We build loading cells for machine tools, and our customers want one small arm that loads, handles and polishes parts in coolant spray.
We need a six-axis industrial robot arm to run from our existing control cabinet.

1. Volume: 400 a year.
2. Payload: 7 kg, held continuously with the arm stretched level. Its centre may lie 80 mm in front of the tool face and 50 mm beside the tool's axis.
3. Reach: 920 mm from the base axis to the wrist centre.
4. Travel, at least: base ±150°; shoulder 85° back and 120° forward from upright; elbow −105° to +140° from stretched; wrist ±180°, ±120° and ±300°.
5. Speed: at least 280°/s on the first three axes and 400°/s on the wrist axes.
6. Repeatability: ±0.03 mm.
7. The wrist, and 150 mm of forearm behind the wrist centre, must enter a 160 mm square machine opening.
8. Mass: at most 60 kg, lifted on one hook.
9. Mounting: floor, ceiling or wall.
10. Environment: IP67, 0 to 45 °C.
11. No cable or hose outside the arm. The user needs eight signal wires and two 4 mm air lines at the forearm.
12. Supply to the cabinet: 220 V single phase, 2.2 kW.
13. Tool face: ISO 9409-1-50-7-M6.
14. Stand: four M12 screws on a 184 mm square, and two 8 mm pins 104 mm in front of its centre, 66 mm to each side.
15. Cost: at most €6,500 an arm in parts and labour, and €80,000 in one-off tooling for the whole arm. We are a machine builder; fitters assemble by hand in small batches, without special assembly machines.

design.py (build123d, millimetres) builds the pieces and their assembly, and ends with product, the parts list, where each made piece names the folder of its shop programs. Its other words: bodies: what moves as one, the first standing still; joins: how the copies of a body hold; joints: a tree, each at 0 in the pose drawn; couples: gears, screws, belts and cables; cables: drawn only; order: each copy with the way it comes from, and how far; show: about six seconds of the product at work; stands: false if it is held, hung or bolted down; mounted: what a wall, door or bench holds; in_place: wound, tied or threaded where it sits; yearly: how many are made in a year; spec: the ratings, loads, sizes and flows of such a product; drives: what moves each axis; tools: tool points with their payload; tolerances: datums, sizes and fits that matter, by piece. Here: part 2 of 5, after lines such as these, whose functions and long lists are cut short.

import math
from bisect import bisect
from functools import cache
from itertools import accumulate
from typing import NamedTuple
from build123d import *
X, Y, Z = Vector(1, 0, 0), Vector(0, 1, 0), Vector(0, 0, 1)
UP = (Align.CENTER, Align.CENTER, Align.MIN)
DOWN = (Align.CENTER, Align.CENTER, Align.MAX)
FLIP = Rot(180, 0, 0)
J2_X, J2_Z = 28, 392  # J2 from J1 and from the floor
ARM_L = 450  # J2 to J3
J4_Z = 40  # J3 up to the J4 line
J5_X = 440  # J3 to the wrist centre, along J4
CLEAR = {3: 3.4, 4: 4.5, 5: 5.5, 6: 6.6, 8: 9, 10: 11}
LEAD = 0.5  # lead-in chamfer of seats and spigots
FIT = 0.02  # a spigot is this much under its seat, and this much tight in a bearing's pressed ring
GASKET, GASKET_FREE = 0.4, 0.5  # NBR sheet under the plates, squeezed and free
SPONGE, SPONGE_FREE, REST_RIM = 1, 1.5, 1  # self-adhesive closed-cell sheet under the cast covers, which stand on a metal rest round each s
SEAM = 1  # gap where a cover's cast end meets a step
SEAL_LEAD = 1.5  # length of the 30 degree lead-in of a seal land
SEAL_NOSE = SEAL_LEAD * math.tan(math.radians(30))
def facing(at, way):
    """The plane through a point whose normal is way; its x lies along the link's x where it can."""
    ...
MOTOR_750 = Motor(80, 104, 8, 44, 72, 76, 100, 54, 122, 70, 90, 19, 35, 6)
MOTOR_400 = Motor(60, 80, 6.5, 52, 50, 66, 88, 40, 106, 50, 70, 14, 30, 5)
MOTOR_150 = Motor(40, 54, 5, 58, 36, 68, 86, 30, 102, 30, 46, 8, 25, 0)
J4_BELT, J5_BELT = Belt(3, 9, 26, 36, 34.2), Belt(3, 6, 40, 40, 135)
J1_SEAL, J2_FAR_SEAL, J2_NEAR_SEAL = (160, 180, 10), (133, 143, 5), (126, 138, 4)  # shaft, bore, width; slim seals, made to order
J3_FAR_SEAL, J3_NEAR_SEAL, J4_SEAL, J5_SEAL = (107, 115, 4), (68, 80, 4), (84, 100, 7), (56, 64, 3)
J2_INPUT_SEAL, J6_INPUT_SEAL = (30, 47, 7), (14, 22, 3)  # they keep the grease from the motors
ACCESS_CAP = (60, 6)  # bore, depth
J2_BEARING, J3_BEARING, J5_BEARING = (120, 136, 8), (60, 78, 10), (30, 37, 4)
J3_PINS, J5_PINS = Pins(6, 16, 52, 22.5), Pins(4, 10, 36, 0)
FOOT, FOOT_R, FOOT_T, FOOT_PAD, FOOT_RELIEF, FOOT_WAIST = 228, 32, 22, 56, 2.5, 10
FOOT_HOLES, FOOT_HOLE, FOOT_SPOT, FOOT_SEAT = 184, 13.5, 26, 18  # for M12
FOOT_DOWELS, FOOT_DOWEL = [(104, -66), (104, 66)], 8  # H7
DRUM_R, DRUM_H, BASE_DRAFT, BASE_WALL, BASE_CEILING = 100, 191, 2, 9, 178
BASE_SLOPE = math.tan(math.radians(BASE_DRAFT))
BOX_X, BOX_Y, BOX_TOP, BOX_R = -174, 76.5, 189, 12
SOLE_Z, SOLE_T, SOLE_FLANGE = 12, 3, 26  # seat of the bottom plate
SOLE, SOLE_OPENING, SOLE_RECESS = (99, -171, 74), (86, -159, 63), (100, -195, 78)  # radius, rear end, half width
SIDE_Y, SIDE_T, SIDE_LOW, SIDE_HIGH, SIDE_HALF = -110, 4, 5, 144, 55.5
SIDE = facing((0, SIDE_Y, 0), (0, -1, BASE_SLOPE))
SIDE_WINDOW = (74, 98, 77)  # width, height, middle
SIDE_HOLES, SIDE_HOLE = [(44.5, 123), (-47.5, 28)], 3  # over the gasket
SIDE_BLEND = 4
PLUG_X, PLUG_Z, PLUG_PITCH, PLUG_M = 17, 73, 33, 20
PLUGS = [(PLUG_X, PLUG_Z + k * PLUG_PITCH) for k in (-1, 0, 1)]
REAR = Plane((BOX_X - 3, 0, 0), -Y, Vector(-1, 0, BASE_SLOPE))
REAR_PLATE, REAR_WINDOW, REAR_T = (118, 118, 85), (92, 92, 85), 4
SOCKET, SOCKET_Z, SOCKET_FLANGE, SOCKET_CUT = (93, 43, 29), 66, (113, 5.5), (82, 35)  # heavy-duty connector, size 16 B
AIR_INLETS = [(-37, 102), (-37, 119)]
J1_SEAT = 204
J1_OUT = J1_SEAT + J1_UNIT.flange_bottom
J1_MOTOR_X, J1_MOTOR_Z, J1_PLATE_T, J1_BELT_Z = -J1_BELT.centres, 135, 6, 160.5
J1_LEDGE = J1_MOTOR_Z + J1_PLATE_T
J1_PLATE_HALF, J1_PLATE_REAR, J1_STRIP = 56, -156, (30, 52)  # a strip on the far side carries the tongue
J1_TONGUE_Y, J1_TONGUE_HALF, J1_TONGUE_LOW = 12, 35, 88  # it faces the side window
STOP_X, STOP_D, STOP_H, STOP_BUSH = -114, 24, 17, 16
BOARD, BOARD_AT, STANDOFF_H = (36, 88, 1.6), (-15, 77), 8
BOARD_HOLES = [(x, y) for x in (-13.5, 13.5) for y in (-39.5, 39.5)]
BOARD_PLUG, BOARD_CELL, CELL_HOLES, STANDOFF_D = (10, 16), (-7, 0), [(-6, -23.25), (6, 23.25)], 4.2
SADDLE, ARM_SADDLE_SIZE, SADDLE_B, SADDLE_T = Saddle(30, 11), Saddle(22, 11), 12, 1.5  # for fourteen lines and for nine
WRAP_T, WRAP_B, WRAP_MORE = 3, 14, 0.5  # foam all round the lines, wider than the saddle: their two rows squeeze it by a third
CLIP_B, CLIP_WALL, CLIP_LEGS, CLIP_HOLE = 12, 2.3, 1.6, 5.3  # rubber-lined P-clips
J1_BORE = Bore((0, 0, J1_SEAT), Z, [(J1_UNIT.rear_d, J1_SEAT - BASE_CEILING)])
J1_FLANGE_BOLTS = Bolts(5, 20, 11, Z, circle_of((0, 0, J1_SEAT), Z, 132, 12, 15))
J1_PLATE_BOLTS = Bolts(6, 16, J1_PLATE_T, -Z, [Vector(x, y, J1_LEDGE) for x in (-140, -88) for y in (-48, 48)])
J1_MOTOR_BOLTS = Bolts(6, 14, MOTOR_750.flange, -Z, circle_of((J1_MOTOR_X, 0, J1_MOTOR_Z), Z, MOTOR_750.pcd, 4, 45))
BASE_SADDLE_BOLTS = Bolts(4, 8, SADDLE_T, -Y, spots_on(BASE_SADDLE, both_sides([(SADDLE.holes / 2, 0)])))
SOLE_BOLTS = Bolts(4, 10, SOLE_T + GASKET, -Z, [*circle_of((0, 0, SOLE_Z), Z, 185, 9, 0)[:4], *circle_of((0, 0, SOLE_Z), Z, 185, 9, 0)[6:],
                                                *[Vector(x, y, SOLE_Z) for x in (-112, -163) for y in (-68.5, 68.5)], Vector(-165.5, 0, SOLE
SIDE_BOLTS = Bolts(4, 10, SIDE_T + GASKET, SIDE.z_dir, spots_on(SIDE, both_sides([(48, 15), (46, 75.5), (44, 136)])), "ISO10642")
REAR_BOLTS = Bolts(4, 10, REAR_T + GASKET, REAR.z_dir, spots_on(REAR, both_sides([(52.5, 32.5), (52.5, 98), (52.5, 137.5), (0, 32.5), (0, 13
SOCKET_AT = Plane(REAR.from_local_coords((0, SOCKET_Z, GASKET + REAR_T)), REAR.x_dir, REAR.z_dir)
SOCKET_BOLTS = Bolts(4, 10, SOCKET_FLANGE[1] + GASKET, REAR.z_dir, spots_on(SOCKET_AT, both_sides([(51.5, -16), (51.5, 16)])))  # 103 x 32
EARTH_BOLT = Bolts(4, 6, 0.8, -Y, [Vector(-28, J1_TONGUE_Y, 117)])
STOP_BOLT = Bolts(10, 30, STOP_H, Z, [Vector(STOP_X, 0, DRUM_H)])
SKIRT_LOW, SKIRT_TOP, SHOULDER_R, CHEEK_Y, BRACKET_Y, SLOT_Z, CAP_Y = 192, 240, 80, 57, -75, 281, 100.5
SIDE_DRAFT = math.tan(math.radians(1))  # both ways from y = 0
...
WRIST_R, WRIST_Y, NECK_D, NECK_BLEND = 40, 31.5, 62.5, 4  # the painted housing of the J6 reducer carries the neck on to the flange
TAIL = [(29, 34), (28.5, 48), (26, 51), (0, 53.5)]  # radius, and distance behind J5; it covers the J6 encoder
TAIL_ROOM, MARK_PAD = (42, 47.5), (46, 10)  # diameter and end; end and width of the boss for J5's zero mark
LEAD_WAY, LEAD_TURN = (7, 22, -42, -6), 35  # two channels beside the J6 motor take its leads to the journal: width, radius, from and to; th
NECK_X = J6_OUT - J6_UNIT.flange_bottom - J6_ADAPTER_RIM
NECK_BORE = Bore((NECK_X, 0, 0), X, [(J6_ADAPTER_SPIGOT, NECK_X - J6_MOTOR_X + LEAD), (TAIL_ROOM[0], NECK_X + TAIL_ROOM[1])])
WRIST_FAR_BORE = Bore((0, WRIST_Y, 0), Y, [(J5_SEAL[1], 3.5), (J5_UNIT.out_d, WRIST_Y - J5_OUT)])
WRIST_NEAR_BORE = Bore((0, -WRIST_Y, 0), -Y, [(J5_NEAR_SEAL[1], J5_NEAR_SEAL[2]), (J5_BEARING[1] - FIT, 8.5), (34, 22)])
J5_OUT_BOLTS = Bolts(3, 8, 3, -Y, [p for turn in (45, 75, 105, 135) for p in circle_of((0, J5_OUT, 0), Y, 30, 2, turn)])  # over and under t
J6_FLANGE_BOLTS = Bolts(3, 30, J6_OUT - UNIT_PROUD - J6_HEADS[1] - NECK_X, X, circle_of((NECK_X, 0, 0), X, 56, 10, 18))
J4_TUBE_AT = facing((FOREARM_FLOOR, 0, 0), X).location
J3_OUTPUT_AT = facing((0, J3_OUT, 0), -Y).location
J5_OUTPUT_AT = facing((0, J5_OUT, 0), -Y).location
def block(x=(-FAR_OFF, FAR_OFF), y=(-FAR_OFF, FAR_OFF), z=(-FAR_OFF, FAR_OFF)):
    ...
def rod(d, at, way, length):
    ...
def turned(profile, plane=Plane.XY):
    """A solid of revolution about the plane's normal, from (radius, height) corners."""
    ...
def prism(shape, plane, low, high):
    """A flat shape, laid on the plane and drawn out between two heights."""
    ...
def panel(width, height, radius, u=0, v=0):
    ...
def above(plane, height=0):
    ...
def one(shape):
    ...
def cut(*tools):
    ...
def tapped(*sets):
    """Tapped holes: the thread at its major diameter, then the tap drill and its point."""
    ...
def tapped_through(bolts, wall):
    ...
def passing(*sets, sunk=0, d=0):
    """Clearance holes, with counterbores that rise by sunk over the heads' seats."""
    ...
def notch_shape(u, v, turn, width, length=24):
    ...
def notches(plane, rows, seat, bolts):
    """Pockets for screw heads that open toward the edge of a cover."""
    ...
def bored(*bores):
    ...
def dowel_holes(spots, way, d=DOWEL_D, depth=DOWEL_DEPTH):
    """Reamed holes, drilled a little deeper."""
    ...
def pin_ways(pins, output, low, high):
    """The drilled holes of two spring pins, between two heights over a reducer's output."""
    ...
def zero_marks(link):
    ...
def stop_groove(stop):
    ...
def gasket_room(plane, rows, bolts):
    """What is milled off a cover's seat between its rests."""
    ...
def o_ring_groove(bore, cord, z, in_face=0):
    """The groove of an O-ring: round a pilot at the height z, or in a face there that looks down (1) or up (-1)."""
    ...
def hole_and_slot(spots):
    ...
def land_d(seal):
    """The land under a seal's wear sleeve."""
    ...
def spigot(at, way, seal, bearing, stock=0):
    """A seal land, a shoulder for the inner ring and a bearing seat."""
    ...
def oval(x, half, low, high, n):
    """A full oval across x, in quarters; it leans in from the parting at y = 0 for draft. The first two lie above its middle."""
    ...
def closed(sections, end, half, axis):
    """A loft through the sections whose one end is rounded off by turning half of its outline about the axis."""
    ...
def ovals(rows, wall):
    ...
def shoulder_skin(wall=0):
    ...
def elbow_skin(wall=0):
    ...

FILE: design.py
@cache
def forearm_skin(wall=0):
    sections = ovals(FOREARM_ROWS, wall)
    return closed(sections, -1, sections[-1][:2], Axis((J5_X, 0, 0), Y))


def arm_outline(y, wall):
    """The upper arm from the side: hub, bowed front, prong, nearly straight back."""
    hub_in, arm_in = (wall + c * abs(y) / ARM_CROWN_Y for c in ARM_CROWN)
    a, b, c, d = (math.radians(t) for t in ARM_TANGENTS)
    on_hub = lambda t: Vector((SHOULDER_R - hub_in) * math.cos(t), y, (SHOULDER_R - hub_in) * math.sin(t))
    on_prong = lambda t: Vector((PRONG_R - arm_in) * math.cos(t), y, ARM_L + (PRONG_R - arm_in) * math.sin(t))
    way = lambda t: Vector(-math.sin(t), 0, math.cos(t))
    front = [on_hub(a), *[Vector(x - arm_in, y, z - (wall / 2 if z < 100 else 0)) for x, z in ARM_FRONT], on_prong(b)]
    rear = [on_prong(c), *[Vector(x + arm_in, y, z) for x, z in ARM_REAR], on_hub(d)]
    steps = lambda rows, first, last: [0, *accumulate(math.dist(p, q) for p, q in zip([first, *rows], [*rows, last]))]
    end = lambda r, t, z: (r * math.cos(t), z + r * math.sin(t))
    return Wire([Edge.make_spline(front, [way(a), way(b)], parameters=steps(ARM_FRONT, end(SHOULDER_R, a, 0), end(PRONG_R, b, ARM_L)), scale=False),
                 Edge.make_three_point_arc(on_prong(b), on_prong(math.pi / 2), on_prong(c)),
                 Edge.make_spline(rear, [way(c), way(d)], parameters=steps(ARM_REAR, end(PRONG_R, c, ARM_L), end(SHOULDER_R, d, 0)), scale=False),
                 Edge.make_three_point_arc(on_hub(d), on_hub(-math.pi / 2), on_hub(a))])


@cache
def arm_side(wall=0):
    return Solid.make_loft([arm_outline(y, wall) for y in (-ARM_CROWN_Y, 0, ARM_CROWN_Y)], ruled=True)


@cache
def arm_skin(wall=0):
    near = [Vector(-120, wall - half, z) for z, half in ARM_WIDTH]
    far = [Vector(-120, half + more - wall, z) for (z, half), more in zip(ARM_WIDTH, ARM_FAR_MORE)]
    front = Face(Wire([Edge.make_spline(near), Edge.make_line(near[-1], far[-1]), Edge.make_spline(far), Edge.make_line(far[0], near[0])]))
    body = one(arm_side(wall) & Solid.extrude(front, X * 240))
    flanks = [f for f in body.faces() if abs(f.normal_at().Y) > 0.8]
    return body.fillet(3 if wall else ARM_EDGE, [e for f in flanks for e in f.edges()])


@cache
def arm_notch(grow=0):
    """The gap of the fork."""
    half, sections = CHEEK_Y + grow, []
    for x, low, n, full in NOTCH_ROWS:
        sides = [Vector(x, y, z) for y, z in ((-half, full), (-half, 530), (half, 530), (half, full))]
        sections.append(Wire([*oval(x, half, low - grow, 2 * full - low + grow, n)[2:], *[Edge.make_line(a, b) for a, b in zip(sides, sides[1:])]]))
    return Solid.make_loft(sections, ruled=True)


def keyhole(radius, rear, half):
    with BuildSketch() as shape:
        Circle(radius)
        with Locations((rear / 2, 0)):
            RectangleRounded(-rear, 2 * half, 6 if half > 70 else 10)
        fillet([v for v in shape.vertices() if abs(math.hypot(v.X, v.Y) - radius) < 0.01 and abs(abs(v.Y) - half) < 0.01], 20)
    return shape.face()


def trapezoid(floor_half, low, high, radius):
    """An outline whose sides lean in with the base's draft."""
    half = lambda z: floor_half - z * BASE_SLOPE
    with BuildSketch() as shape:
        Polygon((-half(low), low), (half(low), low), (half(high), high), (-half(high), high), align=None)
        fillet(shape.vertices(), radius)
    return shape.face()


def side_outline(grow=0):
    return trapezoid(SIDE_HALF + grow, SIDE_LOW - grow, SIDE_HIGH + grow, 8 + grow)


def belt_outline(inset=0, flanks=0):
    """The outline of the belt cover, from J3 at the origin to the motor's end; flanks narrows its straight part further."""
    big, small, length = BELT_COVER_R[0] - inset, BELT_COVER_R[1] - inset - flanks, BELT_COVER_L
    with BuildSketch() as shape:
        Circle(big)
        SlotCenterPoint((length / 2, 0), (length, 0), 2 * small)
        fillet([v for v in shape.vertices() if 0 < v.X < big and abs(abs(v.Y) - small) < 0.01], 20 + inset + flanks)
    return shape.face()


def hatch_outline(more=0):
    return HATCH_AT * panel(HATCH[0] + 2 * more, HATCH[1] + 2 * more, HATCH[2] + more)


def belt_land(stock=0):
    """The flat round J3 on which the belt cover lies."""
    return panel(200, 140, 1, 0, BELT_STEP - 70 - stock)


def user_pad():
    x, length, width = USER_PAD
    half = [(length / 2 - 0.7, -width / 2), (length / 2, 0), (length / 2 - 0.7, width / 2)]
    with BuildSketch() as shape:
        Polygon(*[(x + side * u, side * v) for side in (1, -1) for u, v in half], align=None)
        fillet([v for v in shape.vertices() if abs(v.Y) > 1], 10)
    return shape.face()


def hood_opening():
    points = [*HOOD_OPENING, *[(u, -v) for u, v in HOOD_OPENING[-2:0:-1]]]
    return Face(Wire([Edge.make_spline([Vector(p) for p in points], periodic=True)]))


NEAR = facing((0, 0, 0), -Y)  # a link seen from the near side: (x, z)


# ================================================================ castings: the outer body, the cored rooms, then what is machined
@cache
def base_body(stock=0):
    drum = lambda z: DRUM_R + (DRUM_H - z) * BASE_SLOPE
    with BuildPart() as body:
        with BuildSketch(Plane.XZ):
            Polygon((0, FOOT_T - 1), (drum(FOOT_T) + 6.5, FOOT_T - 1), (drum(FOOT_T) + 6.5, FOOT_T), (drum(FOOT_T), FOOT_T), (DRUM_R, DRUM_H + stock), (0, DRUM_H + stock), align=None)
            fillet(vertices().sort_by_distance((drum(FOOT_T), FOOT_T))[0], 6)
        revolve(axis=Axis.Z)
        with BuildPart(mode=Mode.PRIVATE) as box:  # houses the J1 motor
            with BuildSketch(Plane.XY.offset(SOLE_Z - stock)):
                with Locations((BOX_X / 2, 0)):
                    Rectangle(-BOX_X - 2 * (SOLE_Z - stock) * BASE_SLOPE, 2 * (BOX_Y - (SOLE_Z - stock) * BASE_SLOPE))
            extrude(amount=BOX_TOP - SOLE_Z + stock, taper=BASE_DRAFT)
            fillet(box.edges().group_by(Axis.Z)[-1].filter_by(Axis.X), BOX_R)
            fillet([e for e in box.faces().sort_by(Axis.X)[0].edges() if e.center().Z > SOLE_Z + 1], 3)
        add(box.part)
        with BuildPart(mode=Mode.PRIVATE) as foot:
            plan = Plane.XY.offset(FOOT_WAIST) * panel(FOOT, FOOT, FOOT_R)
            extrude(plan, FOOT_T - FOOT_WAIST, taper=BASE_DRAFT)
            extrude(plan, -FOOT_WAIST - stock, taper=BASE_DRAFT)
            for turn in range(45, 360, 90):  # the corners lie lower, for the bolts
                u, v = (math.copysign(FOOT_HOLES / 2, f(math.radians(turn))) for f in (math.cos, math.sin))
                extrude(Plane.XY.offset(FOOT_SEAT) * notch_shape(u, v, turn, 30), 5, taper=-20, mode=Mode.SUBTRACT)
                if stock:  # a pad, which is spot-faced flush
                    with Locations((u, v, FOOT_SEAT)):
                        Cone(FOOT_SPOT / 2 - 0.5, FOOT_SPOT / 2 - 1, stock, align=UP)
        add(foot.part)
        add(prism(side_outline(1.5), SIDE, -40, stock))
        on_drum = lambda p: p.Y < -80 and abs(p.X) < SIDE_HALF + 3 and FOOT_T + 3 < p.Z < DRUM_H - 9 and abs(math.hypot(p.X, p.Y) - drum(p.Z)) < 0.3
        fillet([e for e in body.edges() if all(on_drum(e @ t) for t in (0.2, 0.5, 0.8))], SIDE_BLEND)
        add(prism(trapezoid(REAR_PLATE[0] / 2 + 6, 0, REAR_PLATE[2] + REAR_PLATE[1] / 2 + 1, 7), REAR, -6, stock) & block(z=(SOLE_Z - stock, 200)))
        add(turned([(0, BOX_TOP - 1), (STOP_D / 2 + 4, BOX_TOP - 1), (STOP_D / 2 + 4 - (3 + stock) / 3, DRUM_H + stock), (0, DRUM_H + stock)], Plane.XY.shift_origin((STOP_X, 0, 0))))
        land = land_d(J1_SEAL) / 2 + stock
        add(turned([(0, DRUM_H), (land + stock / 5, DRUM_H), (land, J1_SEAT + stock - SEAL_LEAD), (land - (stock / 20 or SEAL_NOSE), J1_SEAT + stock), (0, J1_SEAT + stock)]))
        gap = FOOT / 2 - FOOT_PAD  # the foot stands on its four corners
        cut(block(x=(-gap, gap), z=(-9, FOOT_RELIEF)), block(y=(-gap, gap), z=(-9, FOOT_RELIEF)))
    return body.part.solid()


@cache
def base_room(stock=0):
    inner = lambda z: DRUM_R - BASE_WALL + (DRUM_H - z) * BASE_SLOPE
    with BuildPart() as room:
        rear = BOX_X + BASE_WALL + SOLE_FLANGE * BASE_SLOPE
        with BuildSketch(Plane.XY.offset(SOLE_FLANGE)):
            with Locations((rear / 2, 0)):
                RectangleRounded(-rear, 2 * (BOX_Y - BASE_WALL - SOLE_FLANGE * BASE_SLOPE + 1), 9)
        extrude(amount=BASE_CEILING - SOLE_FLANGE, taper=BASE_DRAFT)
        with BuildSketch(Plane.XZ) as drum:
            Polygon((0, SOLE_FLANGE), (inner(SOLE_FLANGE), SOLE_FLANGE), (inner(BASE_CEILING), BASE_CEILING), (0, BASE_CEILING), align=None)
            fillet(drum.vertices().group_by(Axis.Y)[-1].sort_by(Axis.X)[-1], 5)
        revolve(axis=Axis.Z)
        add(prism(keyhole(*SOLE_OPENING), Plane.XY, -25, SOLE_FLANGE + 1))
        for p in J1_PLATE_BOLTS.spots:  # posts for the motor plate, tied to the walls
            side = math.copysign(1, p.Y)
            cut(rod(15, p - Z * stock, Z, 50), block((p.X - 7, p.X + 7), (p.Y, side * 75), (J1_LEDGE + 3, J1_LEDGE + 50)))
        add(prism(panel(*SIDE_WINDOW[:2], 8, 0, SIDE_WINDOW[2]), SIDE, -30, 8))
        add(prism(panel(SIDE_WINDOW[0] + 18, SIDE_WINDOW[1] + 4, 8, 0, SIDE_WINDOW[2] + 4), SIDE, -40, -12))  # keeps the boss's wall even
        add(prism(panel(*REAR_WINDOW[:2], 8, 0, REAR_WINDOW[2]), REAR, -16, 8))
    return room.part.solid()


def make_base():
    with BuildPart() as base:
        add(base_body())
        cut(base_room())
        cut(prism(keyhole(*SOLE_RECESS), Plane.XY, -1, SOLE_Z))
        cut(prism(panel(2 * SIDE_HALF + 3, 60, 1, 0, 0), SIDE, 0, 10))  # the foot is cut back for the side plate
        with Locations((0, 0, FOOT_SEAT)):
            with GridLocations(FOOT_HOLES, FOOT_HOLES, 2, 2):
                Cylinder(FOOT_HOLE / 2, FOOT_SEAT, align=DOWN, mode=Mode.SUBTRACT)
        with Locations(*FOOT_DOWELS):
            Cylinder(FOOT_DOWEL / 2, FOOT_T + 1, align=UP, mode=Mode.SUBTRACT)
        cut(*zero_marks("base"), *bored(J1_BORE), *tapped(J1_FLANGE_BOLTS, J1_PLATE_BOLTS, SOLE_BOLTS, SIDE_BOLTS, REAR_BOLTS), *tapped_through(STOP_BOLT, DRUM_H - BASE_CEILING))
    return base.part


@cache
def turret_body(stock=0):
    with BuildPart() as body:
        with Locations((0, 0, SKIRT_LOW - stock)):
            Cylinder(DRUM_R, SKIRT_TOP - SKIRT_LOW + stock, align=UP, rotation=(0, 0, 180))
        for way in (1, -1):  # scoops in front and behind
            ends = [Vector(way * x, 0, z) for x, z in SCOOP]
            def outline(y):
                p = [e + Vector(-way * abs(y) * SIDE_DRAFT, y, -abs(y) * SIDE_DRAFT * (e.Z < SKIRT_TOP)) for e in ends]
                q = [Vector(p[2].X, y, 250), Vector(way * 110, y, 250), Vector(way * 110, y, p[0].Z)]
                return Wire([Edge.make_three_point_arc(*p), *[Edge.make_line(a, b) for a, b in zip([p[2], *q], [*q, p[0]])]])
            cut(Solid.make_loft([outline(y) for y in (-90, 0, 90)], ruled=True))
        rim = [(DRUM_R - SKIRT_BREAK, SKIRT_TOP), (DRUM_R + 1, SKIRT_TOP), (DRUM_R + 1, SKIRT_TOP - SKIRT_BREAK - 1)]
        cut(turned(rim) & block(y=(0, DRUM_R + 2)))
        add(shoulder_skin())
        lug = lambda y, less: Wire.make_polygon([Vector(x - less * (x > 100), y, z + math.copysign(less, 205 - z)) for x, z in LUG])
        add(Solid.make_loft([lug(-LUG_W / 2, 0.6), lug(0, 0), lug(LUG_W / 2, 0.6)], ruled=True))
        cut_at = lambda a, b, x: (x, a[1] + (b[1] - a[1]) * (x - a[0]) / (b[0] - a[0]))
        root = lambda y, tip: Wire.make_polygon([Vector(x, y, z + math.copysign(0.15 * abs(y) + 0.1, 205 - z)) for x, z in (LUG[0], cut_at(*LUG[:2], tip), cut_at(*LUG[2:], tip), LUG[3])])
        add([Solid.make_loft([root(side * y, tip) for y, tip in LUG_ROOT], ruled=True) for side in (1, -1)])
        seat = [Vector(-120, -CHEEK_Y - stock, SKIRT_TOP + stock), Vector(-120, -130, SKIRT_TOP + stock / 3), Vector(-120, -130, 500), Vector(-120, -CHEEK_Y - stock, 500)]
        cut(Solid.extrude(Face(Wire.make_polygon(seat)), X * 240))  # the shoulder bracket takes this place
    return body.part.solid()


@cache
def turret_slot(stock=0):
    with BuildPart() as slot:
        add(block((-90, 125), (-80, CHEEK_Y), (SLOT_Z, 490)))
        fillet(slot.edges().filter_by(Axis.X).group_by(Axis.Z)[0].sort_by(Axis.Y)[-1], 7)
        if stock:
            cut(rod(2 * SHOULDER_R + 1, (J2_X, CHEEK_Y - stock, J2_Z), Y, 9), block((-75, 75), (-80, LID[1] / 2 + 1), (270, SLOT_Z + stock)))
        add(block((J2_LIP_AT.X - J2_LIP[0] / 2, 125), (-80, J2_LIP_AT.Y + (J2_LIP[1] + SEAM) / 2), (J2_LIP_AT.Z, SLOT_Z + 9)))  # rebate for the forward buffer
    return slot.part.solid()


@cache
def turret_room(stock=0):
    with BuildPart() as room:
        with BuildSketch(Plane.XY.offset(TURRET_FLOOR)) as plan:
            Circle(DRUM_R - 9)
            with Locations((0, 29)):
                Rectangle(94, 142, mode=Mode.INTERSECT)
            with Locations((-53, -53), (53, -53)):  # bosses for the bracket's screws
                Rectangle(40, 40, mode=Mode.SUBTRACT)
            fillet(plan.vertices(), 4)
        extrude(amount=TURRET_CEILING - TURRET_FLOOR)
        with BuildSketch(Plane.XY.offset(TURRET_CEILING)) as cheek:
            Circle(DRUM_R - 9)
            with Locations((0, 85)):
                Rectangle(94, 40, mode=Mode.INTERSECT)
            fillet(cheek.vertices(), 4)
        extrude(amount=36)
        add(rod(LID_OPENING, (0, 0, TURRET_FLOOR), Z, 55))
        add(prism(panel(*PASSAGE[:2], 8, 0, PASSAGE[2]), NEAR, 30, 80))
        if stock:
            cut(rod(LID_OPENING - 2, (0, 0, TURRET_FLOOR - 1), Z, 1 + stock))
    return room.part.solid()


def make_turret():
    with BuildPart() as turret:
        add(turret_body())
        cut(turret_slot())
        cut(turret_room())
        cut(rod(CAP_D + 2, (J2_X, CAP_Y, J2_Z), Y, 10), *bored(SKIRT_BORE, CHEEK_BORE, CAP_BORE))
        cut(rod(GREASE_PLUG[0], GREASE_AT, -Y, 12), *zero_marks("turret"))
        for p in DRAINS_AT:
            cut(rod(DRAIN_SPOT, p, Y, 8), rod(DRAIN_PLUG[0], p, -Y, DRAIN_PLUG[2] + 2), rod(DRAIN_PLUG[0] - DRAIN_PLUG[1], p, -Y, DRAIN_L))
        cut(*passing(J1_OUT_BOLTS, J2_OUT_BOLTS), *tapped(LID_BOLTS, CAP_BOLTS, SHOULDER_BOLTS), *tapped_through(J1_TUBE_BOLTS, TURRET_FLOOR - J1_OUT), *dowel_holes(SHOULDER_DOWELS, -Y))
    return turret.part


@cache
def shoulder_bracket_body(stock=0):
    foot = SKIRT_TOP + SEAM
    return one(shoulder_skin() & prism(Face(Wire.make_polygon([(-CHEEK_Y + stock, foot), (-CHEEK_Y + stock, 500), (BRACKET_Y - stock, 500), (BRACKET_Y - stock, foot + 0.4)])), Plane.YZ, -120, 120))


def bracket_passage():
    return prism(panel(*PASSAGE[:2], 8, 0, PASSAGE[2] + 2), NEAR, 45, 87)


def make_shoulder_bracket():
    with BuildPart() as bracket:
        add(shoulder_bracket_body())
        cut(bracket_passage(), *bored(SHOULDER_BORE))
        cut(*passing(SHOULDER_BOLTS, sunk=10), *tapped(SHOULDER_COVER_BOLTS, SHOULDER_SADDLE_BOLTS, TURRET_EARTH_BOLT), *hole_and_slot(SHOULDER_DOWELS))
    return bracket.part


@cache
def shoulder_cover_body(stock=0):
    face, foot = BRACKET_Y + stock, SKIRT_TOP + SEAM
    return one(shoulder_skin() & prism(Face(Wire.make_polygon([(face, foot), (face, 500), (-130, 500), (-130, foot + 1)])), Plane.YZ, -120, 120))


@cache
def shoulder_cover_room():
    bosses = [prism(notch_shape(*row, 17), NEAR, 50, 130) for row in SHOULDER_NOTCHES]
    return one((shoulder_skin(COVER_WALL) & block(y=(-130, -62), z=(SKIRT_TOP + 6.5, 500))).cut(*bosses))


@cache
def make_shoulder_cover():
    with BuildPart() as cover:
        add(shoulder_cover_body())
        cut(shoulder_cover_room())
        cut(gasket_room(NEAR.offset(-BRACKET_Y), SHOULDER_NOTCHES, SHOULDER_COVER_BOLTS))
        cut(*notches(NEAR, SHOULDER_NOTCHES, -BRACKET_Y, SHOULDER_COVER_BOLTS))
        cut(*passing(SHOULDER_COVER_BOLTS))
    return cover.part


@cache
def upper_arm_body(stock=0):
    with BuildPart() as body:
        add(arm_skin())
        cut(prism(belt_land(stock), BELT_FACE, stock, 40))
        step = [(SPLIT_Y - stock, SPLIT_Z + stock), (-110, SPLIT_Z - 2 * stock), (-110, 600), (SPLIT_Y - stock, 600)]
        cut(prism(Face(Wire.make_polygon(step)), Plane.YZ, -120, 120))  # the arm bracket takes this place
        cut(*[block(y=(side * (HUB_Y + stock), side * 90), z=(-100, 120)) for side in (1, -1)])
        add(spigot((0, -HUB_Y, 0), -Y, J2_NEAR_SEAL, J2_BEARING, stock))
    return body.part.solid()

@cache
def upper_arm_room(stock=0):
    with BuildPart() as room:
        add(arm_skin(ARM_WALL))
        cut(block(z=(ARM_WINDOW[3] + ARM_WINDOW[1] / 2 + 0.5, 600)), block(y=(-120, SPLIT_Y + 8), z=(SPLIT_Z - 8, 600)))
        cut(block(y=(J3_MOTOR.Y - J3_LEDGE, 120), z=(J3_MOTOR.Z - HATCH[0] / 2, 600)))  # ledges for the J3 motor's plate
        cut(rod(2 * SHOULDER_R + 4, (0, HUB_Y - HUB_BORE.steps[1][1], 0), Y, 40), rod(2 * SHOULDER_R + 4, (0, -HUB_Y + 9, 0), -Y, 20))
        cut(*[prism(notch_shape(*row, 20), NEAR, 20, 60) for row in ARM_LOW_NOTCHES], rod(16, ARM_DOWELS[0], Y, 16), rod(EYE_BOSS[0], EYE_AT, X, EYE_BOSS[1]))
        add(prism(panel(*ARM_WINDOW[:2], 10, *ARM_WINDOW[2:]), NEAR, 30, 62))
        cut(prism(notch_shape(*ARM_HIGH_NOTCHES[1][:2], 135, 17), NEAR, 24, 70), arm_notch(5))
    return one(room.part)


def j3_motor_way(stock=0):
    """The pocket for the J3 motor's plate, and the window in its floor."""
    return [prism(panel(width - 2 * stock, height - 2 * stock, corner - stock), facing(J3_MOTOR, Y), floor, 55) for (width, height, corner), floor in ((J3_POCKET, stock), (J3_WINDOW, -J3_LEDGE - 3))]


def make_upper_arm():
    with BuildPart() as arm:
        add(upper_arm_body())
        cut(arm_notch())
        cut(upper_arm_room())
        cut(prism(belt_outline(-1), BELT_LINE, 0, 25), prism(hatch_outline(1), BELT_LINE, 0, 25), rod(EYE_SEAT, EYE_AT, -X, 10), *zero_marks("upper arm"))
        cut(prism(belt_outline(BELT_RIM), BELT_PLAN, J3_FLOOR, 100))
        cut(*bored(HUB_BORE, HUB_NEAR_BORE, PRONG_BORE), *j3_motor_way())
        cut(*tapped(HUB_BRACKET_BOLTS), *tapped_through(J3_PLATE_BOLTS, J3_LEDGE))
        cut(*passing(J3_FLANGE_BOLTS), *tapped(J2_FLANGE_BOLTS, ARM_HIGH_BOLTS, ARM_LOW_BOLTS, BELT_COVER_BOLTS, EYE_BOLT), *dowel_holes(ARM_DOWELS, -Y))
    return arm.part


@cache
def arm_bracket_body(stock=0):
    foot = SPLIT_Z + SEAM
    side = [(SPLIT_Y + stock, foot), (SPLIT_Y + stock, 600), (ARM_COVER_Y - stock, 600), (ARM_COVER_Y - stock, ARM_COVER_Z + stock), (-110, ARM_COVER_Z - stock), (-110, foot + 1.2)]
    return one(arm_skin() & prism(Face(Wire.make_polygon(side)), Plane.YZ, -120, 120))


@cache
def arm_opening():
    """What the arm cover closes."""
    with BuildSketch() as shape:
        add(NEAR.to_local_coords(Face(arm_outline(ARM_COVER_Y, ARM_COVER_RIM))).moved(Pos(0, 0, ARM_COVER_Y)))
        with Locations((0, ARM_COVER_Z + ARM_COVER_RIM)):
            Rectangle(200, 200, align=(Align.CENTER, Align.MIN), mode=Mode.INTERSECT)
        fillet(shape.vertices().group_by(Axis.Y)[0], 8)
    return shape.face()


@cache
def arm_bracket_room(stock=0):
    with BuildPart() as room:
        add(arm_skin(4.5))
        add(prism(panel(42, 200, 5, -23.5, 300), NEAR, 30, 120) + prism(panel(ARM_WINDOW[0] - 4, 72, 10, ARM_WINDOW[2], 247), NEAR, 30, 120), mode=Mode.INTERSECT)  # a tunnel between the screw pockets
        cut(block(z=(0, ARM_WINDOW[3] - ARM_WINDOW[1] / 2 + 4)), block(y=(-120, ARM_COVER_Y + 4), z=(ARM_COVER_Z - 5, 600)))
        cut(block(y=(SPLIT_Y - 14, 0), z=(ARM_WINDOW[3] + ARM_WINDOW[1] / 2, 600)), arm_notch(5.5))
        cut(prism(notch_shape(*ARM_HIGH_NOTCHES[1], 28), NEAR, 20, 120))
        add(prism(arm_opening(), NEAR, CHEEK_Y + 6, 100))
        cut(rod(J3_BEARING[1] + 12, (0, -CHEEK_Y, ARM_L), -Y, -ARM_BOSS_Y - CHEEK_Y))
        cut(prism(panel(ARM_SADDLE_SIZE.length + 2, WRAP_B, 5), ARM_SADDLE, -15, stock))  # rib for the harness saddle
        cut(rod(J3_STOP.pin + 10, J3_STOP_AT, -Y, J3_STOP.sunk + 6))
    return one(room.part)


def make_arm_bracket():
    with BuildPart() as bracket:
        add(arm_bracket_body())
        cut(arm_notch())
        cut(arm_bracket_room())
        cut(*notches(NEAR, ARM_HIGH_NOTCHES, -SPLIT_Y, ARM_HIGH_BOLTS), *notches(NEAR, ARM_LOW_NOTCHES, -SPLIT_Y, ARM_LOW_BOLTS))
        cut(*bored(BRACKET_BORE), *passing(ARM_HIGH_BOLTS, ARM_LOW_BOLTS), *tapped(ARM_COVER_BOLTS, ARM_SADDLE_BOLTS), *hole_and_slot(ARM_DOWELS), *dowel_holes([J3_STOP_AT], Y, J3_STOP.hole, J3_STOP.sunk))
    return bracket.part


@cache
def arm_cover_body(stock=0):
    face, foot = ARM_COVER_Y + stock, ARM_COVER_Z + SEAM
    return one(arm_skin() & prism(Face(Wire.make_polygon([(face, foot), (face, 600), (-110, 600), (-110, foot + 0.6)])), Plane.YZ, -120, 120))


@cache
def arm_cover_room():
    return prism(arm_opening(), NEAR, 70, -ARM_COVER_Y + 3)


@cache
def make_arm_cover():
    with BuildPart() as cover:
        add(arm_cover_body())
        cut(arm_cover_room())
        cut(gasket_room(NEAR.offset(-ARM_COVER_Y), ARM_COVER_NOTCHES, ARM_COVER_BOLTS))
        cut(*notches(NEAR, ARM_COVER_NOTCHES, -ARM_COVER_Y, ARM_COVER_BOLTS))
        cut(*passing(ARM_COVER_BOLTS))
    return cover.part


@cache
def belt_cover_body(stock=0):
    with BuildPart() as body:
        with BuildSketch(Plane.XY.offset(-stock)):
            add(belt_outline(flanks=BELT_RIM - BELT_WALL))
        extrude(amount=22, taper=BASE_DRAFT)
        cut(above(BELT_TOP))
        fillet(body.faces().sort_by(Axis.Z)[-1].edges(), 4)
        for flange in (notch_shape(BELT_COVER_L, 0, 180, 2 * BELT_COVER_R[1], BELT_COVER_L), hatch_outline()):
            extrude(Plane.XY.offset(-stock) * flange, BELT_FLANGE + stock, taper=BASE_DRAFT)
    return body.part.solid()


@cache
def belt_cover_room():
    return one(prism(belt_outline(BELT_RIM), Plane.XY, -15, 22) - above(BELT_TOP, -PANEL_WALL))


@cache
def make_belt_cover():  # z = 0 is its seat on the arm
    with BuildPart() as cover:
        add(belt_cover_body())
        cut(belt_cover_room())
        cut(gasket_room(Plane.XY, BELT_NOTCHES, BELT_COVER_BOLTS))
        cut(*notches(Plane.XY, BELT_NOTCHES, 0, BELT_COVER_BOLTS))
        cut(*passing(BELT_COVER_BOLTS.seen_from(BELT_LINE.location)))
    return cover.part


@cache
def elbow_body(stock=0):
    with BuildPart() as body:
        add(elbow_skin())
        cut(above(HOOD, stock))
        end = HUB_Y + stock
        add(turned([(0, -end), (BARREL_R, -end), (BARREL_R + 1, 0), (BARREL_R, end), (0, end)], facing((0, 0, 0), Y).rotated((0, 100, 0))))
        add(spigot((0, -HUB_Y, 0), -Y, J3_NEAR_SEAL, J3_BEARING, stock))
        add(rod(2 * NOSE_R - 1, (ELBOW_ROWS[-1][0], 0, J4_Z), X, NOSE_X + stock - ELBOW_ROWS[-1][0]))
    return body.part.solid()


@cache
def elbow_room(stock=0):
    with BuildPart() as room:
        add(elbow_skin(ELBOW_WALL))
        add(rod(2 * BARREL_R - 13, (0, -HUB_Y + 9, 0), Y, 2 * HUB_Y - 18))
        cut(above(HOOD, -7), block(x=(NOSE_X - NOSE_BORE.steps[-1][1], 300)))
        cut(*[rod(10, p, -HOOD.z_dir, 11) for p in HOOD_BOLTS.spots])  # bosses under the cover's rim
        add(prism(hood_opening(), HOOD, -28, 14))
        cut(rod(2 * BARREL_R + 4, (0, -HUB_Y + BARREL_NEAR_WALL, 0), -Y, 20), rod(2 * BARREL_R + 4, (0, HUB_Y - 15, 0), Y, 20))
        cut(rod(97, (0, J3_OUT - J3_OUT_BOLTS.grip, 0), Y, 45))  # cup for the J3 reducer
        if stock:
            cut(rod(49, (0, J3_OUT - J3_OUT_BOLTS.grip - stock, 0), Y, 5))
        for side in (1, -1):  # shelves for the J4 motor
            cut(block((70, 104), (side * 19, side * 60), (J4_LEDGE - 14, J4_LEDGE - 2)))
        x, y, z = ELBOW_CLIP_BOLT.spots[0]  # and one for the harness clip
        cut(block((x - 6.5, x + 6.5), (y + 6.5, -60), (z - 13, z - 2)))
        cut(*[rod(J4_POST, p + Z * stock, -Z, 5 + stock) for p in (*J4_BRACKET_BOLTS.spots, *ELBOW_CLIP_BOLT.spots)])
    return one(room.part)


def make_elbow_housing():
    with BuildPart() as elbow:
        add(elbow_body())
        cut(elbow_room())
        cut(*bored(ELBOW_FAR_BORE, ELBOW_NEAR_BORE, NOSE_BORE))
        cut(prism(stop_groove(J3_STOP), NEAR, HUB_Y - J3_STOP.depth, HUB_Y), *zero_marks("elbow"))
        cut(*pin_ways(J3_PINS, J3_OUTPUT_AT, 0, J3_OUT_BOLTS.grip), *passing(J3_OUT_BOLTS), *tapped(J4_FLANGE_BOLTS, J4_BRACKET_BOLTS, ELBOW_CLIP_BOLT, HOOD_BOLTS))
    return elbow.part


@cache
def elbow_cover_body():
    x, d, top = HOOD_PAD
    pad = turned([(0, -8), (d / 2 + 2.2, -8), (d / 2, -0.8), (d / 2 - 0.8, 0), (0, 0)], facing((x, 0, top), Z))
    return HOOD.to_local_coords(one((elbow_skin() & above(HOOD)).fuse(pad)))


@cache
def elbow_cover_room():
    return HOOD.to_local_coords(one(elbow_skin(PANEL_WALL) & prism(hood_opening(), HOOD, -14, 60)))


def hood_nose():
    middle, along, across = HOOD_NOSE
    return (panel(along, 3 * across, 1, middle + along) - Pos(middle, 0) * Face(Wire(Edge.make_ellipse(along, across)))).face()


@cache
def make_elbow_cover():  # z = 0 is its seat on the housing
    with BuildPart() as cover:
        add(elbow_cover_body())
        cut(elbow_cover_room())
        cut(gasket_room(Plane.XY, HOOD_NOTCHES, HOOD_BOLTS), prism(hood_nose(), Plane.XY, 0, 6))
        cut(*notches(Plane.XY, HOOD_NOTCHES, 0, HOOD_BOLTS))
        cut(*passing(HOOD_BOLTS.seen_from(HOOD.location)))
    return cover.part


@cache
def forearm_body(stock=0):
    with BuildPart() as body:
        add(forearm_skin())
        for side in (1, -1):  # the covers take these places
            step = [(PANEL_X + stock, side * (PANEL_Y + stock)), (PANEL_X - stock / 2, side * 80), (500, side * 80), (500, side * (PANEL_Y + stock))]
            cut(prism(Face(Wire.make_polygon(step)), Plane.XY, -70, 70))
        top = PAD_TOP + stock
        add(rod(LIFT_PAD[1], (LIFT_PAD[0], 0, top), -Z, 9))
        add(prism(user_pad(), Plane.XY, PAD_TOP - 12, top))
        land, end = land_d(J4_SEAL) / 2 + stock, FOREARM_X - FOREARM_BORE.at[0] + stock
        add(turned([(0, -1), (land, -1), (land, end - SEAL_LEAD), (land - (0 if stock else SEAL_NOSE), end), (0, end)], facing((FOREARM_X, 0, 0), -X)))
        if stock:
            add(rod(2 * FOREARM_ROWS[0][1] - 2, (FOREARM_X + 1, 0, 0), -X, 1 + stock))
    return body.part.solid()


@cache
def fork_gap():
    with BuildPart() as gap:
        add(prism(panel(170, 2 * FORK_Y, FORK_R, FORK_X + 85), Plane.XY, -70, 70))
        start, clear, depth, half = PRONG_POCKET
        with BuildSketch(NEAR) as pocket:  # pockets in the inner faces of the prongs
            Polygon((start, -half - 4), (J5_X - 12, -half + 2), (J5_X - 12, half - 2), (start, half + 4), align=None)
            with Locations((J5_X, 0)):
                Circle(clear - 2, mode=Mode.SUBTRACT)
            fillet(pocket.vertices(), 1)
        extrude(amount=FORK_Y + depth, both=True)
        cut(rod(CLIP_B, FORK_CLIP_BOLT.spots[0], Y, PANEL_Y - FORK_Y - 1))  # boss for the clip's screw
    return gap.part.solid()


@cache
def forearm_room(stock=0):
    with BuildPart() as room:
        add(forearm_skin(FOREARM_WALL))
        cut(block(x=(0, FOREARM_FLOOR)), block(x=(FORK_X - ACCESS_T, 600)))
        cut(block(x=(PANEL_X - 6, 600), y=(-80, -PANEL_Y + 7)), block(x=(PANEL_X - 6, 600), y=(PANEL_Y - 6, 80)), block(x=(PANEL_X + 11, 600), y=(J5_MOTOR.Y - J5_SHELF, 80)))
        cut(*[prism(notch_shape(*row, 12), NEAR, side * 33, side * 60) for row in PANEL_NOTCHES[1][:2] for side in (1, -1)])
        add(prism(panel(*FAR_WINDOW, J5_MOTOR.X), NEAR, -66, -20))
        add(prism(panel(*NEAR_WINDOW, J5_MOTOR.X - 4), NEAR, 20, 66))
        add(rod(ACCESS_D - 2 * stock, (FORK_X - 14, 0, 0), X, 40))  # the driver reaches the J4 screws through here
        if stock:
            cut(rod(FLOOR_PAD, (FOREARM_FLOOR - 1, 0, 0), X, 1 + stock))
    return one(room.part)


def make_forearm():
    with BuildPart() as forearm:
        add(forearm_body())
        cut(fork_gap())
        cut(forearm_room())
        cut(prism(panel(*J5_POCKET, J5_MOTOR.X), NEAR, -60, -J5_MOTOR.Y))
        cut(rod(ACCESS_CAP[0], (FORK_X - ACCESS_CAP[1], 0, 0), X, 30), rod(J5_STOP.hole, J5_STOP_AT, -Y, PANEL_Y - FORK_Y), *zero_marks("forearm"))
        cut(*bored(FOREARM_BORE, *FORK_BORES.values()))
        cut(*[rod(m, (USER_PAD[0], y, PAD_TOP), -Z, 16) for m, y in ((USER_M, USER_Y), *[(AIR_M, y) for y in AIR_Y])])
        cut(*passing(J4_OUT_BOLTS), *tapped(*PANEL_BOLTS.values(), FORK_CLIP_BOLT, COUPLER_BOLTS), *tapped_through(J5_PLATE_BOLTS, J5_SHELF), *tapped_through(J4_TUBE_BOLTS, FOREARM_FLOOR - J4_OUT))
        cut(*tapped_through(J5_FLANGE_BOLTS, J5_FLOOR - FORK_Y), *tapped_through(JOURNAL_BOLTS, -JOURNAL_Y - FORK_Y))
    return forearm.part


@cache
def forearm_cover_body(stock=0):
    face, rear = -PANEL_Y + stock, PANEL_X + SEAM
    return one(forearm_skin() & prism(Face(Wire.make_polygon([(rear, face), (rear + 0.7, -80), (500, -80), (500, face)])), Plane.XY, -70, 70))


@cache
def forearm_cover_room(side=-1):
    bosses = [prism(notch_shape(*row, PANEL_BOSS), NEAR, 20, 80) for row in PANEL_NOTCHES[side]]
    return one((forearm_skin(PANEL_WALL) & block(x=(PANEL_X + SEAM + PANEL_LAND, 500), y=(-80, -32))).cut(*bosses))


@cache
def make_forearm_cover():
    with BuildPart() as cover:
        add(forearm_cover_body())
        cut(forearm_cover_room())
        cut(gasket_room(NEAR.offset(PANEL_Y), PANEL_NOTCHES[-1], PANEL_BOLTS[-1]))
        cut(*notches(NEAR, PANEL_NOTCHES[-1], PANEL_Y, PANEL_BOLTS[-1]))
        cut(*passing(PANEL_BOLTS[-1]))
    return cover.part


def j5_case(more=0):
    """The outline of the J5 belt's room."""
    return notch_shape(J5_MOTOR.X - 2, 0, 0, 2 * (J5_CASE[0] + more), J5_BELT.centres + 2)


@cache
def wrist_belt_cover_body(stock=0):
    """The far cover of the forearm, drawn as the near one lies. It bulges over the J5 reducer and belt"""
    with BuildPart() as body:
        add(forearm_cover_body(stock))
        for outline, top in ((j5_case(PANEL_WALL + 0.5), J5_CASE[1] + 3), (Pos(J5_X, 0) * Face(Wire.make_circle(J5_DOME[0] + PANEL_WALL + 0.5)), J5_DOME[1] + PANEL_WALL)):
            with BuildPart(mode=Mode.PRIVATE) as bulge:
                extrude(NEAR.offset(PANEL_Y + SPONGE_FREE) * outline, top - PANEL_Y - SPONGE_FREE, taper=BASE_DRAFT)
                fillet(bulge.faces().sort_by(Axis.Y)[0].edges(), 3.5)
            add(bulge.part)
    return body.part.solid()


@cache
def wrist_belt_cover_room(stock=0):
    return one(forearm_cover_room(1).fuse(prism(j5_case(), NEAR, 32, J5_CASE[1]), rod(2 * (J5_DOME[0] - stock), (J5_X, -32, 0), -Y, J5_DOME[1] - 32)))


@cache
def make_wrist_belt_cover():
    with BuildPart() as cover:
        add(wrist_belt_cover_body())
        cut(wrist_belt_cover_room())
        cut(gasket_room(NEAR.offset(PANEL_Y), PANEL_NOTCHES[1], PANEL_BOLTS[1]))
        cut(*notches(NEAR, PANEL_NOTCHES[1], PANEL_Y, PANEL_BOLTS[1]))
        cut(*passing(PANEL_BOLTS[1].seen_from(FLIP)))
    return cover.part


def neck_blend():
    """The round between the barrel and the neck; it runs out at the barrel's faces."""
    with BuildPart() as blend:
        add(rod(2 * WRIST_R - 1.2, (0, -WRIST_R, 0), Y, 2 * WRIST_R))
        add(rod(NECK_D - 0.6, (0, 0, 0), X, 2 * WRIST_R))
        fillet(blend.edges().filter_by(GeomType.BSPLINE), NECK_BLEND)
        add(block((0, WRIST_R + 6), (1.5 - WRIST_Y, WRIST_Y - 1.5)), mode=Mode.INTERSECT)
    return blend.part


@cache
def wrist_body(stock=0):
    half = [(WRIST_R - 0.5, WRIST_Y - 1), (WRIST_R - 1.5, WRIST_Y), (WRIST_R - 1.5 - stock / 10, WRIST_Y + stock), (0, WRIST_Y + stock)]
    with BuildPart() as body:
        add(turned([*[(r, -y) for r, y in half[::-1]], (WRIST_R, 0), *half], facing((0, 0, 0), Y).rotated((0, 90, 0))))
        add(turned([(0, 0), (NECK_D / 2, 0), (NECK_D / 2, NECK_X + stock), (0, NECK_X + stock)], Plane((0, 0, 0), Z, X)))
        add(neck_blend())
        add(turned([(0, 0), (TAIL[0][0], 0), *TAIL], Plane((0, 0, 0), Z, -X)))
        pad = lambda y, more: (NEAR.offset(y) * notch_shape(MARK_PAD[0] - MARK_PAD[1] / 2, 0, 180, MARK_PAD[1] + more, 12)).outer_wire()
        add(Solid.make_loft([pad(WRIST_Y - 4, 2), pad(WRIST_Y + stock, -stock / 2)], ruled=True))
    return body.part.solid()


def lead_ways():
    width, radius, rear, front = LEAD_WAY
    return [prism(Rot(0, 0, 180 + side * LEAD_TURN) * notch_shape(radius, 0, 180, width, 8), Plane.YZ, rear, front) for side in (1, -1)]


def make_wrist_body():
    with BuildPart() as wrist:
        add(wrist_body())
        cut(*bored(NECK_BORE, WRIST_FAR_BORE, WRIST_NEAR_BORE), *lead_ways())
        cut(prism(stop_groove(J5_STOP), NEAR, WRIST_Y - J5_STOP.depth, WRIST_Y), *zero_marks("wrist"))
        cut(*pin_ways(J5_PINS, J5_OUTPUT_AT, 0, 7), *passing(J5_OUT_BOLTS, sunk=48), *tapped(J6_FLANGE_BOLTS))
    return wrist.part


# ================================================================ plates and brackets, each flat on z = 0
def flat(bolts, plane):
    return [tuple(plane.to_local_coords(p))[:2] for p in bolts.spots]


def countersunk(bolts, plane, thickness):
    """Holes for ISO 10642 heads."""
    r, wide = CLEAR[bolts.m] / 2, 1.15 * bolts.m
    return [turned([(0, 0), (r, 0), (r, thickness - wide + r), (wide, thickness), (0, thickness)], facing((u, v, 0), Z)) for u, v in flat(bolts, plane)]


def standoff_spots():
    return [(BOARD_AT[0] + u, BOARD_AT[1] + v) for u, v in BOARD_HOLES]


def make_side_plate():
    with BuildPart() as plate:
        with BuildSketch():
            add(side_outline())
            with Locations(*PLUGS):
                Circle(PLUG_M / 2, mode=Mode.SUBTRACT)  # M20 x 1.5
            with Locations(*standoff_spots()):
                Circle(STANDOFF_D / 2, mode=Mode.SUBTRACT)
            with Locations(*SIDE_HOLES):
                Circle(SIDE_HOLE / 2, mode=Mode.SUBTRACT)
        extrude(amount=SIDE_T)
        cut(*countersunk(SIDE_BOLTS, SIDE, SIDE_T))
    return plate.part


def make_rear_plate():
    with BuildPart() as plate:
        with BuildSketch():
            add(panel(*REAR_PLATE[:2], 6, 0, REAR_PLATE[2]))
            add(panel(*SOCKET_CUT, 3, 0, SOCKET_Z), mode=Mode.SUBTRACT)
            for spots, d in ((flat(REAR_BOLTS, REAR), CLEAR[4]), (flat(SOCKET_BOLTS, REAR), SOCKET_BOLTS.m), (AIR_INLETS, AIR_M)):
                with Locations(*spots):
                    Circle(d / 2, mode=Mode.SUBTRACT)
        extrude(amount=REAR_T)
    return plate.part


def make_bottom_plate():
    with BuildPart() as plate:
        with BuildSketch():
            add(keyhole(*SOLE))
            with Locations(*flat(SOLE_BOLTS, Plane.XY)):
                Circle(CLEAR[4] / 2, mode=Mode.SUBTRACT)
        extrude(amount=SOLE_T)
    return plate.part


def make_turret_lid():
    with BuildPart() as lid:
        with BuildSketch():
            add(panel(*LID, 6, LID_X))
        extrude(amount=LID_T)
        cut(*countersunk(LID_BOLTS, Plane.XY, LID_T), o_ring_groove(*LID_O_RING, in_face=1))
    return lid.part


def make_shoulder_cap():
    with BuildPart() as cap:
        with BuildSketch():
            Circle(CAP_D / 2)
            with Locations(*flat(CAP_BOLTS, CAP_SEAT)):
                Circle(CLEAR[4] / 2, mode=Mode.SUBTRACT)
        extrude(amount=CAP_T)
    return cap.part


def elbow_of(plane, x, thickness, half, way):
    """A square bend of one thickness' radius at the end x of a flat leg; way: 1 up, -1 down."""
    centre = (x, 2 * thickness if way > 0 else -thickness)
    with BuildSketch() as bend:
        with Locations(centre):
            Circle(2 * thickness)
            Circle(thickness, mode=Mode.SUBTRACT)
            Rectangle(2 * thickness, 2 * thickness, align=(Align.MIN, Align.MAX if way > 0 else Align.MIN), mode=Mode.INTERSECT)
    return prism(bend.face(), plane, -half, half)

def j1_plate_outline(end):
    """The J1 motor plate in the flat, with its tongue drawn out to y = end."""
    front, (near, far), half = 2 * J1_MOTOR_X - J1_PLATE_REAR + 2, J1_STRIP, J1_TONGUE_HALF
    with BuildSketch() as shape:
        Polygon((J1_PLATE_REAR, -J1_PLATE_HALF), (front, -J1_PLATE_HALF), (front, near), (-half, near), (-half, end), (half, end), (half, far), (front, J1_PLATE_HALF), (J1_PLATE_REAR, J1_PLATE_HALF), align=None)
        fillet([v for v in shape.vertices() if abs(v.Y) > far - 1], 7)
        fillet([v for v in shape.vertices() if abs(v.Y - near) < 0.01], 3)
        with Locations((J1_MOTOR_X, 0)):
            Circle(MOTOR_750.pilot / 2 + 0.1, mode=Mode.SUBTRACT)
        with Locations(*flat(J1_PLATE_BOLTS, Plane.XY)):
            SlotCenterToCenter(5, CLEAR[6], mode=Mode.SUBTRACT)  # the belt is tightened here
    return shape.face()


def make_j1_motor_plate():
    t = J1_PLATE_T
    with BuildPart() as plate:
        add(prism(j1_plate_outline(J1_TONGUE_Y + 2 * t), Plane.XY, 0, t))
        add(elbow_of(Plane((0, 0, 0), -Y, -X), -J1_TONGUE_Y - 2 * t, t, J1_TONGUE_HALF, -1))
        add(block((-J1_TONGUE_HALF, J1_TONGUE_HALF), (J1_TONGUE_Y, J1_TONGUE_Y + t), (J1_TONGUE_LOW - J1_MOTOR_Z, -t)))
        for bolts in (J1_MOTOR_BOLTS, BASE_SADDLE_BOLTS, EARTH_BOLT):
            cut(*[rod(bolts.m, p - Z * J1_MOTOR_Z, -bolts.way, t) for p in bolts.spots])
    return plate.part


def make_j3_motor_plate():
    with BuildPart() as plate:
        with BuildSketch():
            RectangleRounded(*J3_PLATE)
            Circle(MOTOR_400.pilot / 2 + 0.1, mode=Mode.SUBTRACT)
            with Locations(*flat(J3_MOTOR_BOLTS, facing(J3_MOTOR, Y))):
                Circle(J3_MOTOR_BOLTS.m / 2, mode=Mode.SUBTRACT)
            with Locations(*flat(J3_PLATE_BOLTS, facing(J3_MOTOR, Y))):
                SlotCenterToCenter(3, CLEAR[J3_PLATE_BOLTS.m], 90, mode=Mode.SUBTRACT)  # the belt is tightened here
        extrude(amount=J3_PLATE_T)
    return plate.part


def j4_upright():
    """The outline of the J4 bracket's upright, as (y, z)."""
    half, top, corner = J4_UPRIGHT
    high = J4_MOTOR.Z - J4_FOOT_Z + top
    with BuildSketch() as shape:
        side = [(J4_FOOT_HALF, 0), (J4_FOOT_HALF, J4_BRACKET_T + 1), (half, J4_BRACKET_T + 1), (half, high)]
        Polygon(*side, *[(-u, v) for u, v in side[::-1]], align=None)
        fillet([v for v in shape.vertices() if abs(v.X) < half + 1], corner)
    return shape.face()


def make_j4_motor_bracket():
    t = J4_BRACKET_T
    with BuildPart() as bracket:
        add(block((J4_FOOT_X, J4_MOTOR.X), (-J4_FOOT_HALF, J4_FOOT_HALF), (0, t)))
        add(prism(j4_upright(), Plane.YZ, J4_MOTOR.X, J4_MOTOR.X + t))
        cut(rod(MOTOR_150.pilot, J4_MOTOR - Z * J4_FOOT_Z, X, t))
        cut(*[rod(J4_MOTOR_BOLTS.m, p - Z * J4_FOOT_Z, X, t) for p in J4_MOTOR_BOLTS.spots], *[rod(CLEAR[J4_BRACKET_BOLTS.m], (p.X, p.Y, 0), Z, t) for p in J4_BRACKET_BOLTS.spots])
    return bracket.part


def make_j4_bracket_shim():
    rear, front = J4_SHIM_X
    with BuildPart() as shim:
        with BuildSketch():
            add(panel(front - rear, J4_SHIM_W, 1, (front + rear) / 2))
            add(notch_shape(J4_BRACKET_BOLTS.spots[0].X, 0, 0, CLEAR[J4_BRACKET_BOLTS.m], front - rear), mode=Mode.SUBTRACT)
        extrude(amount=J4_SHIM)
    return shim.part


def make_j5_motor_plate():
    with BuildPart() as plate:
        with BuildSketch():
            RectangleRounded(*J5_PLATE)
            Circle(MOTOR_150.pilot / 2 + 0.1, mode=Mode.SUBTRACT)
            with Locations(*flat(J5_MOTOR_BOLTS, facing(J5_MOTOR, Y))):
                Circle(J5_MOTOR_BOLTS.m / 2, mode=Mode.SUBTRACT)
            with Locations(*flat(J5_PLATE_BOLTS, facing(J5_MOTOR, Y))):
                SlotCenterToCenter(3, CLEAR[4], mode=Mode.SUBTRACT)  # the belt is tightened here
        extrude(amount=J5_PLATE_T)
    return plate.part


@cache
def make_harness_saddle(size):
    w, h, t = size.width / 2, size.height, SADDLE_T
    with BuildPart() as saddle:
        with BuildSketch(Plane.XZ) as hat:
            half = [(size.length / 2, 0), (size.length / 2, t), (w + t, t), (w + t, h + t)]
            Polygon(*half, *[(-u, v) for u, v in half[::-1]], (-w, 0), (-w, h), (w, h), (w, 0), align=None)
            at = lambda *spots: [v for v in hat.vertices() if (round(abs(v.X), 3), round(v.Y, 3)) in spots]
            fillet(at((w + t, t), (w, h)), t)
            fillet(at((w, 0), (w + t, h + t)), 2 * t)
        extrude(amount=SADDLE_B / 2, both=True)
        with GridLocations(size.holes, 0, 2, 1):
            Hole(CLEAR[4] / 2)
    return saddle.part


def make_hub_bracket():
    """It is screwed to the end of the arm's spigot, and holds the harness where the J2 loop ends"""
    (radius, span), (width, reach), bore = HUB_BRACKET, HUB_TAB, HUB_NEAR_BORE.steps[0][0] / 2 - 1
    with BuildPart() as bracket:
        with BuildSketch():
            SlotArc(Edge.make_circle((radius + bore) / 2, start_angle=270 - span / 2, end_angle=270 + span / 2), radius - bore)
            add(panel(width, bore + 3 - reach, 2, 0, -(bore + 3 + reach) / 2))
            with Locations((0, -reach - TIE_ROOM[0] - HUB_BRACKET_T / 2)), GridLocations(TIE_PITCH, 0, 2, 1):
                Rectangle(TIE[0] + 1, HUB_BRACKET_T, mode=Mode.SUBTRACT)
            with Locations(*flat(HUB_BRACKET_BOLTS, NEAR)):
                Circle(CLEAR[HUB_BRACKET_BOLTS.m] / 2, mode=Mode.SUBTRACT)
        extrude(amount=HUB_BRACKET_T)
    return bracket.part


# ================================================================ gaskets: the seat of their cover, cut from sheet
def gasket(outline, opening, holes, d):
    with BuildPart() as sheet:
        with BuildSketch():
            add(outline)
            add(opening, mode=Mode.SUBTRACT)
            with Locations(*holes):
                Circle(d / 2, mode=Mode.SUBTRACT)
        extrude(amount=GASKET_FREE)
    return sheet.part


def seat_of(cover, plane):
    """The face with which a cover lies on its gasket, in the plane's coordinates."""
    faces = [plane.offset(SPONGE).to_local_coords(f) for f in cover.faces().filter_by(plane)]
    return max((f for f in faces if abs(f.center().Z) < 0.01), key=lambda f: f.area)


def sponge_gasket(cover, plane, opening=None):
    with BuildPart() as sheet:
        with BuildSketch():
            add(seat_of(cover, plane))
            if opening:
                add(opening, mode=Mode.SUBTRACT)
        extrude(amount=SPONGE_FREE)
    return sheet.part


def make_side_gasket():
    return gasket(side_outline(), panel(SIDE_WINDOW[0] + 2, SIDE_WINDOW[1] + 2, 8, 0, SIDE_WINDOW[2]), flat(SIDE_BOLTS, SIDE), CLEAR[4])


def make_rear_gasket():
    return gasket(panel(*REAR_PLATE[:2], 6, 0, REAR_PLATE[2]), panel(*REAR_WINDOW[:2], 8, 0, REAR_WINDOW[2]), flat(REAR_BOLTS, REAR) + flat(SOCKET_BOLTS, REAR), CLEAR[4])


def make_connector_gasket():
    return gasket(panel(SOCKET_FLANGE[0], SOCKET[1], 5), panel(*SOCKET_CUT, 3), flat(SOCKET_BOLTS, SOCKET_AT), CLEAR[4])


def make_bottom_gasket():
    return gasket(keyhole(*SOLE), keyhole(*SOLE_OPENING), flat(SOLE_BOLTS, Plane.XY), CLEAR[4])


def make_cap_gasket():
    return gasket(Face(Wire.make_circle(CAP_D / 2)), Face(Wire.make_circle(CAP_BORE.steps[0][0] / 2 + 1)), flat(CAP_BOLTS, CAP_SEAT), CLEAR[4])


def make_shoulder_gasket():
    return sponge_gasket(make_shoulder_cover(), NEAR.offset(-BRACKET_Y))


def make_arm_gasket():
    return sponge_gasket(make_arm_cover(), NEAR.offset(-ARM_COVER_Y))


def make_belt_gasket():
    return sponge_gasket(make_belt_cover(), Plane.XY, HATCH_AT * panel(J3_POCKET[1], J3_POCKET[0], J3_POCKET[2]))


def make_elbow_gasket():
    return sponge_gasket(make_elbow_cover(), Plane.XY)


def make_forearm_gasket():
    return sponge_gasket(make_forearm_cover(), NEAR.offset(PANEL_Y))


def make_wrist_belt_gasket():
    return sponge_gasket(make_wrist_belt_cover(), NEAR.offset(PANEL_Y))


# ================================================================ turned pieces, each about z
def through(bolts, place, d=0):
    """Through holes of a set of screws, for a piece that lies at this place."""
    return [rod(d or CLEAR[bolts.m], (p.X, p.Y, -100), Z, 200) for p in bolts.seen_from(place).spots]


class Section(NamedTuple):
    """Half of a turned piece's section as (radius, z) corners; both lists rise."""
    outside: list
    inside: list

    def solid(self):
        return turned([*self.outside, *self.inside[::-1]])


def j1_tube_section():
    bore, tube, seat, flange = J1_TUBE_BORE / 2, J1_TUBE_D / 2, J1_TUBE_SEAT / 2 - 0.05, J1_TUBE_FLANGE / 2
    low, top = J1_TUBE_LOW - TURRET_FLOOR, J1_TUBE_BOLTS.grip
    return Section([(tube, low), (tube, -8), (seat - LEAD, -8), (seat, LEAD - 8), (seat, 0), (flange, 0), (flange, top)], [(bore + 1, low), (bore, low + 1), (bore, top - 2), (bore + 2, top)])


def make_j1_cable_tube():  # lines the spinning bore of the J1 reducer
    with BuildPart() as sleeve:
        add(j1_tube_section().solid())
        cut(*through(J1_TUBE_BOLTS, Location()))
    return sleeve.part


def j4_tube_section():
    bore, tube, seat, flange = J4_TUBE_BORE / 2, J4_TUBE_D / 2, J4_TUBE_SEAT / 2 - 0.05, J4_TUBE_FLANGE / 2
    low, top = J4_TUBE_END - FOREARM_FLOOR, J4_TUBE_NOSE - FOREARM_FLOOR  # its nose holds the bush, and so lengthens the stretch that twists
    return Section([(tube, low), (tube, -10), (seat - LEAD, -10), (seat, LEAD - 10), (seat, 0), (flange, 0), (flange, 3), (tube + 1, 3), (tube + 1, top)],
                   [(bore + 0.6, low), (bore, low + 0.6), (bore, top - 1), (bore + 1, top)])


def make_j4_cable_tube():  # lines the spinning bore of the J4 reducer
    with BuildPart() as sleeve:
        add(j4_tube_section().solid())
        cut(*through(J4_TUBE_BOLTS, J4_TUBE_AT))
    return sleeve.part


def j2_adapter_section():
    r, t, pilot, nose, top = J2_ADAPTER_D / 2, J2_ADAPTER_T, MOTOR_750.pilot / 2, (J2_ADAPTER_SPIGOT - FIT) / 2, J2_ADAPTER_T + J2_ADAPTER_NOSE
    seal, floor = J2_INPUT_SEAL[1] / 2, top - J2_INPUT_SEAL[2]
    return Section([(r - LEAD, 0), (r, LEAD), (r, t - LEAD), (r - LEAD, t), (nose, t), (nose, top - LEAD), (nose - LEAD, top)],
                   [(pilot + LEAD, 0), (pilot, LEAD), (pilot, 4), (17, 4), (17, floor), (seal, floor), (seal, top - LEAD), (seal + LEAD, top)])
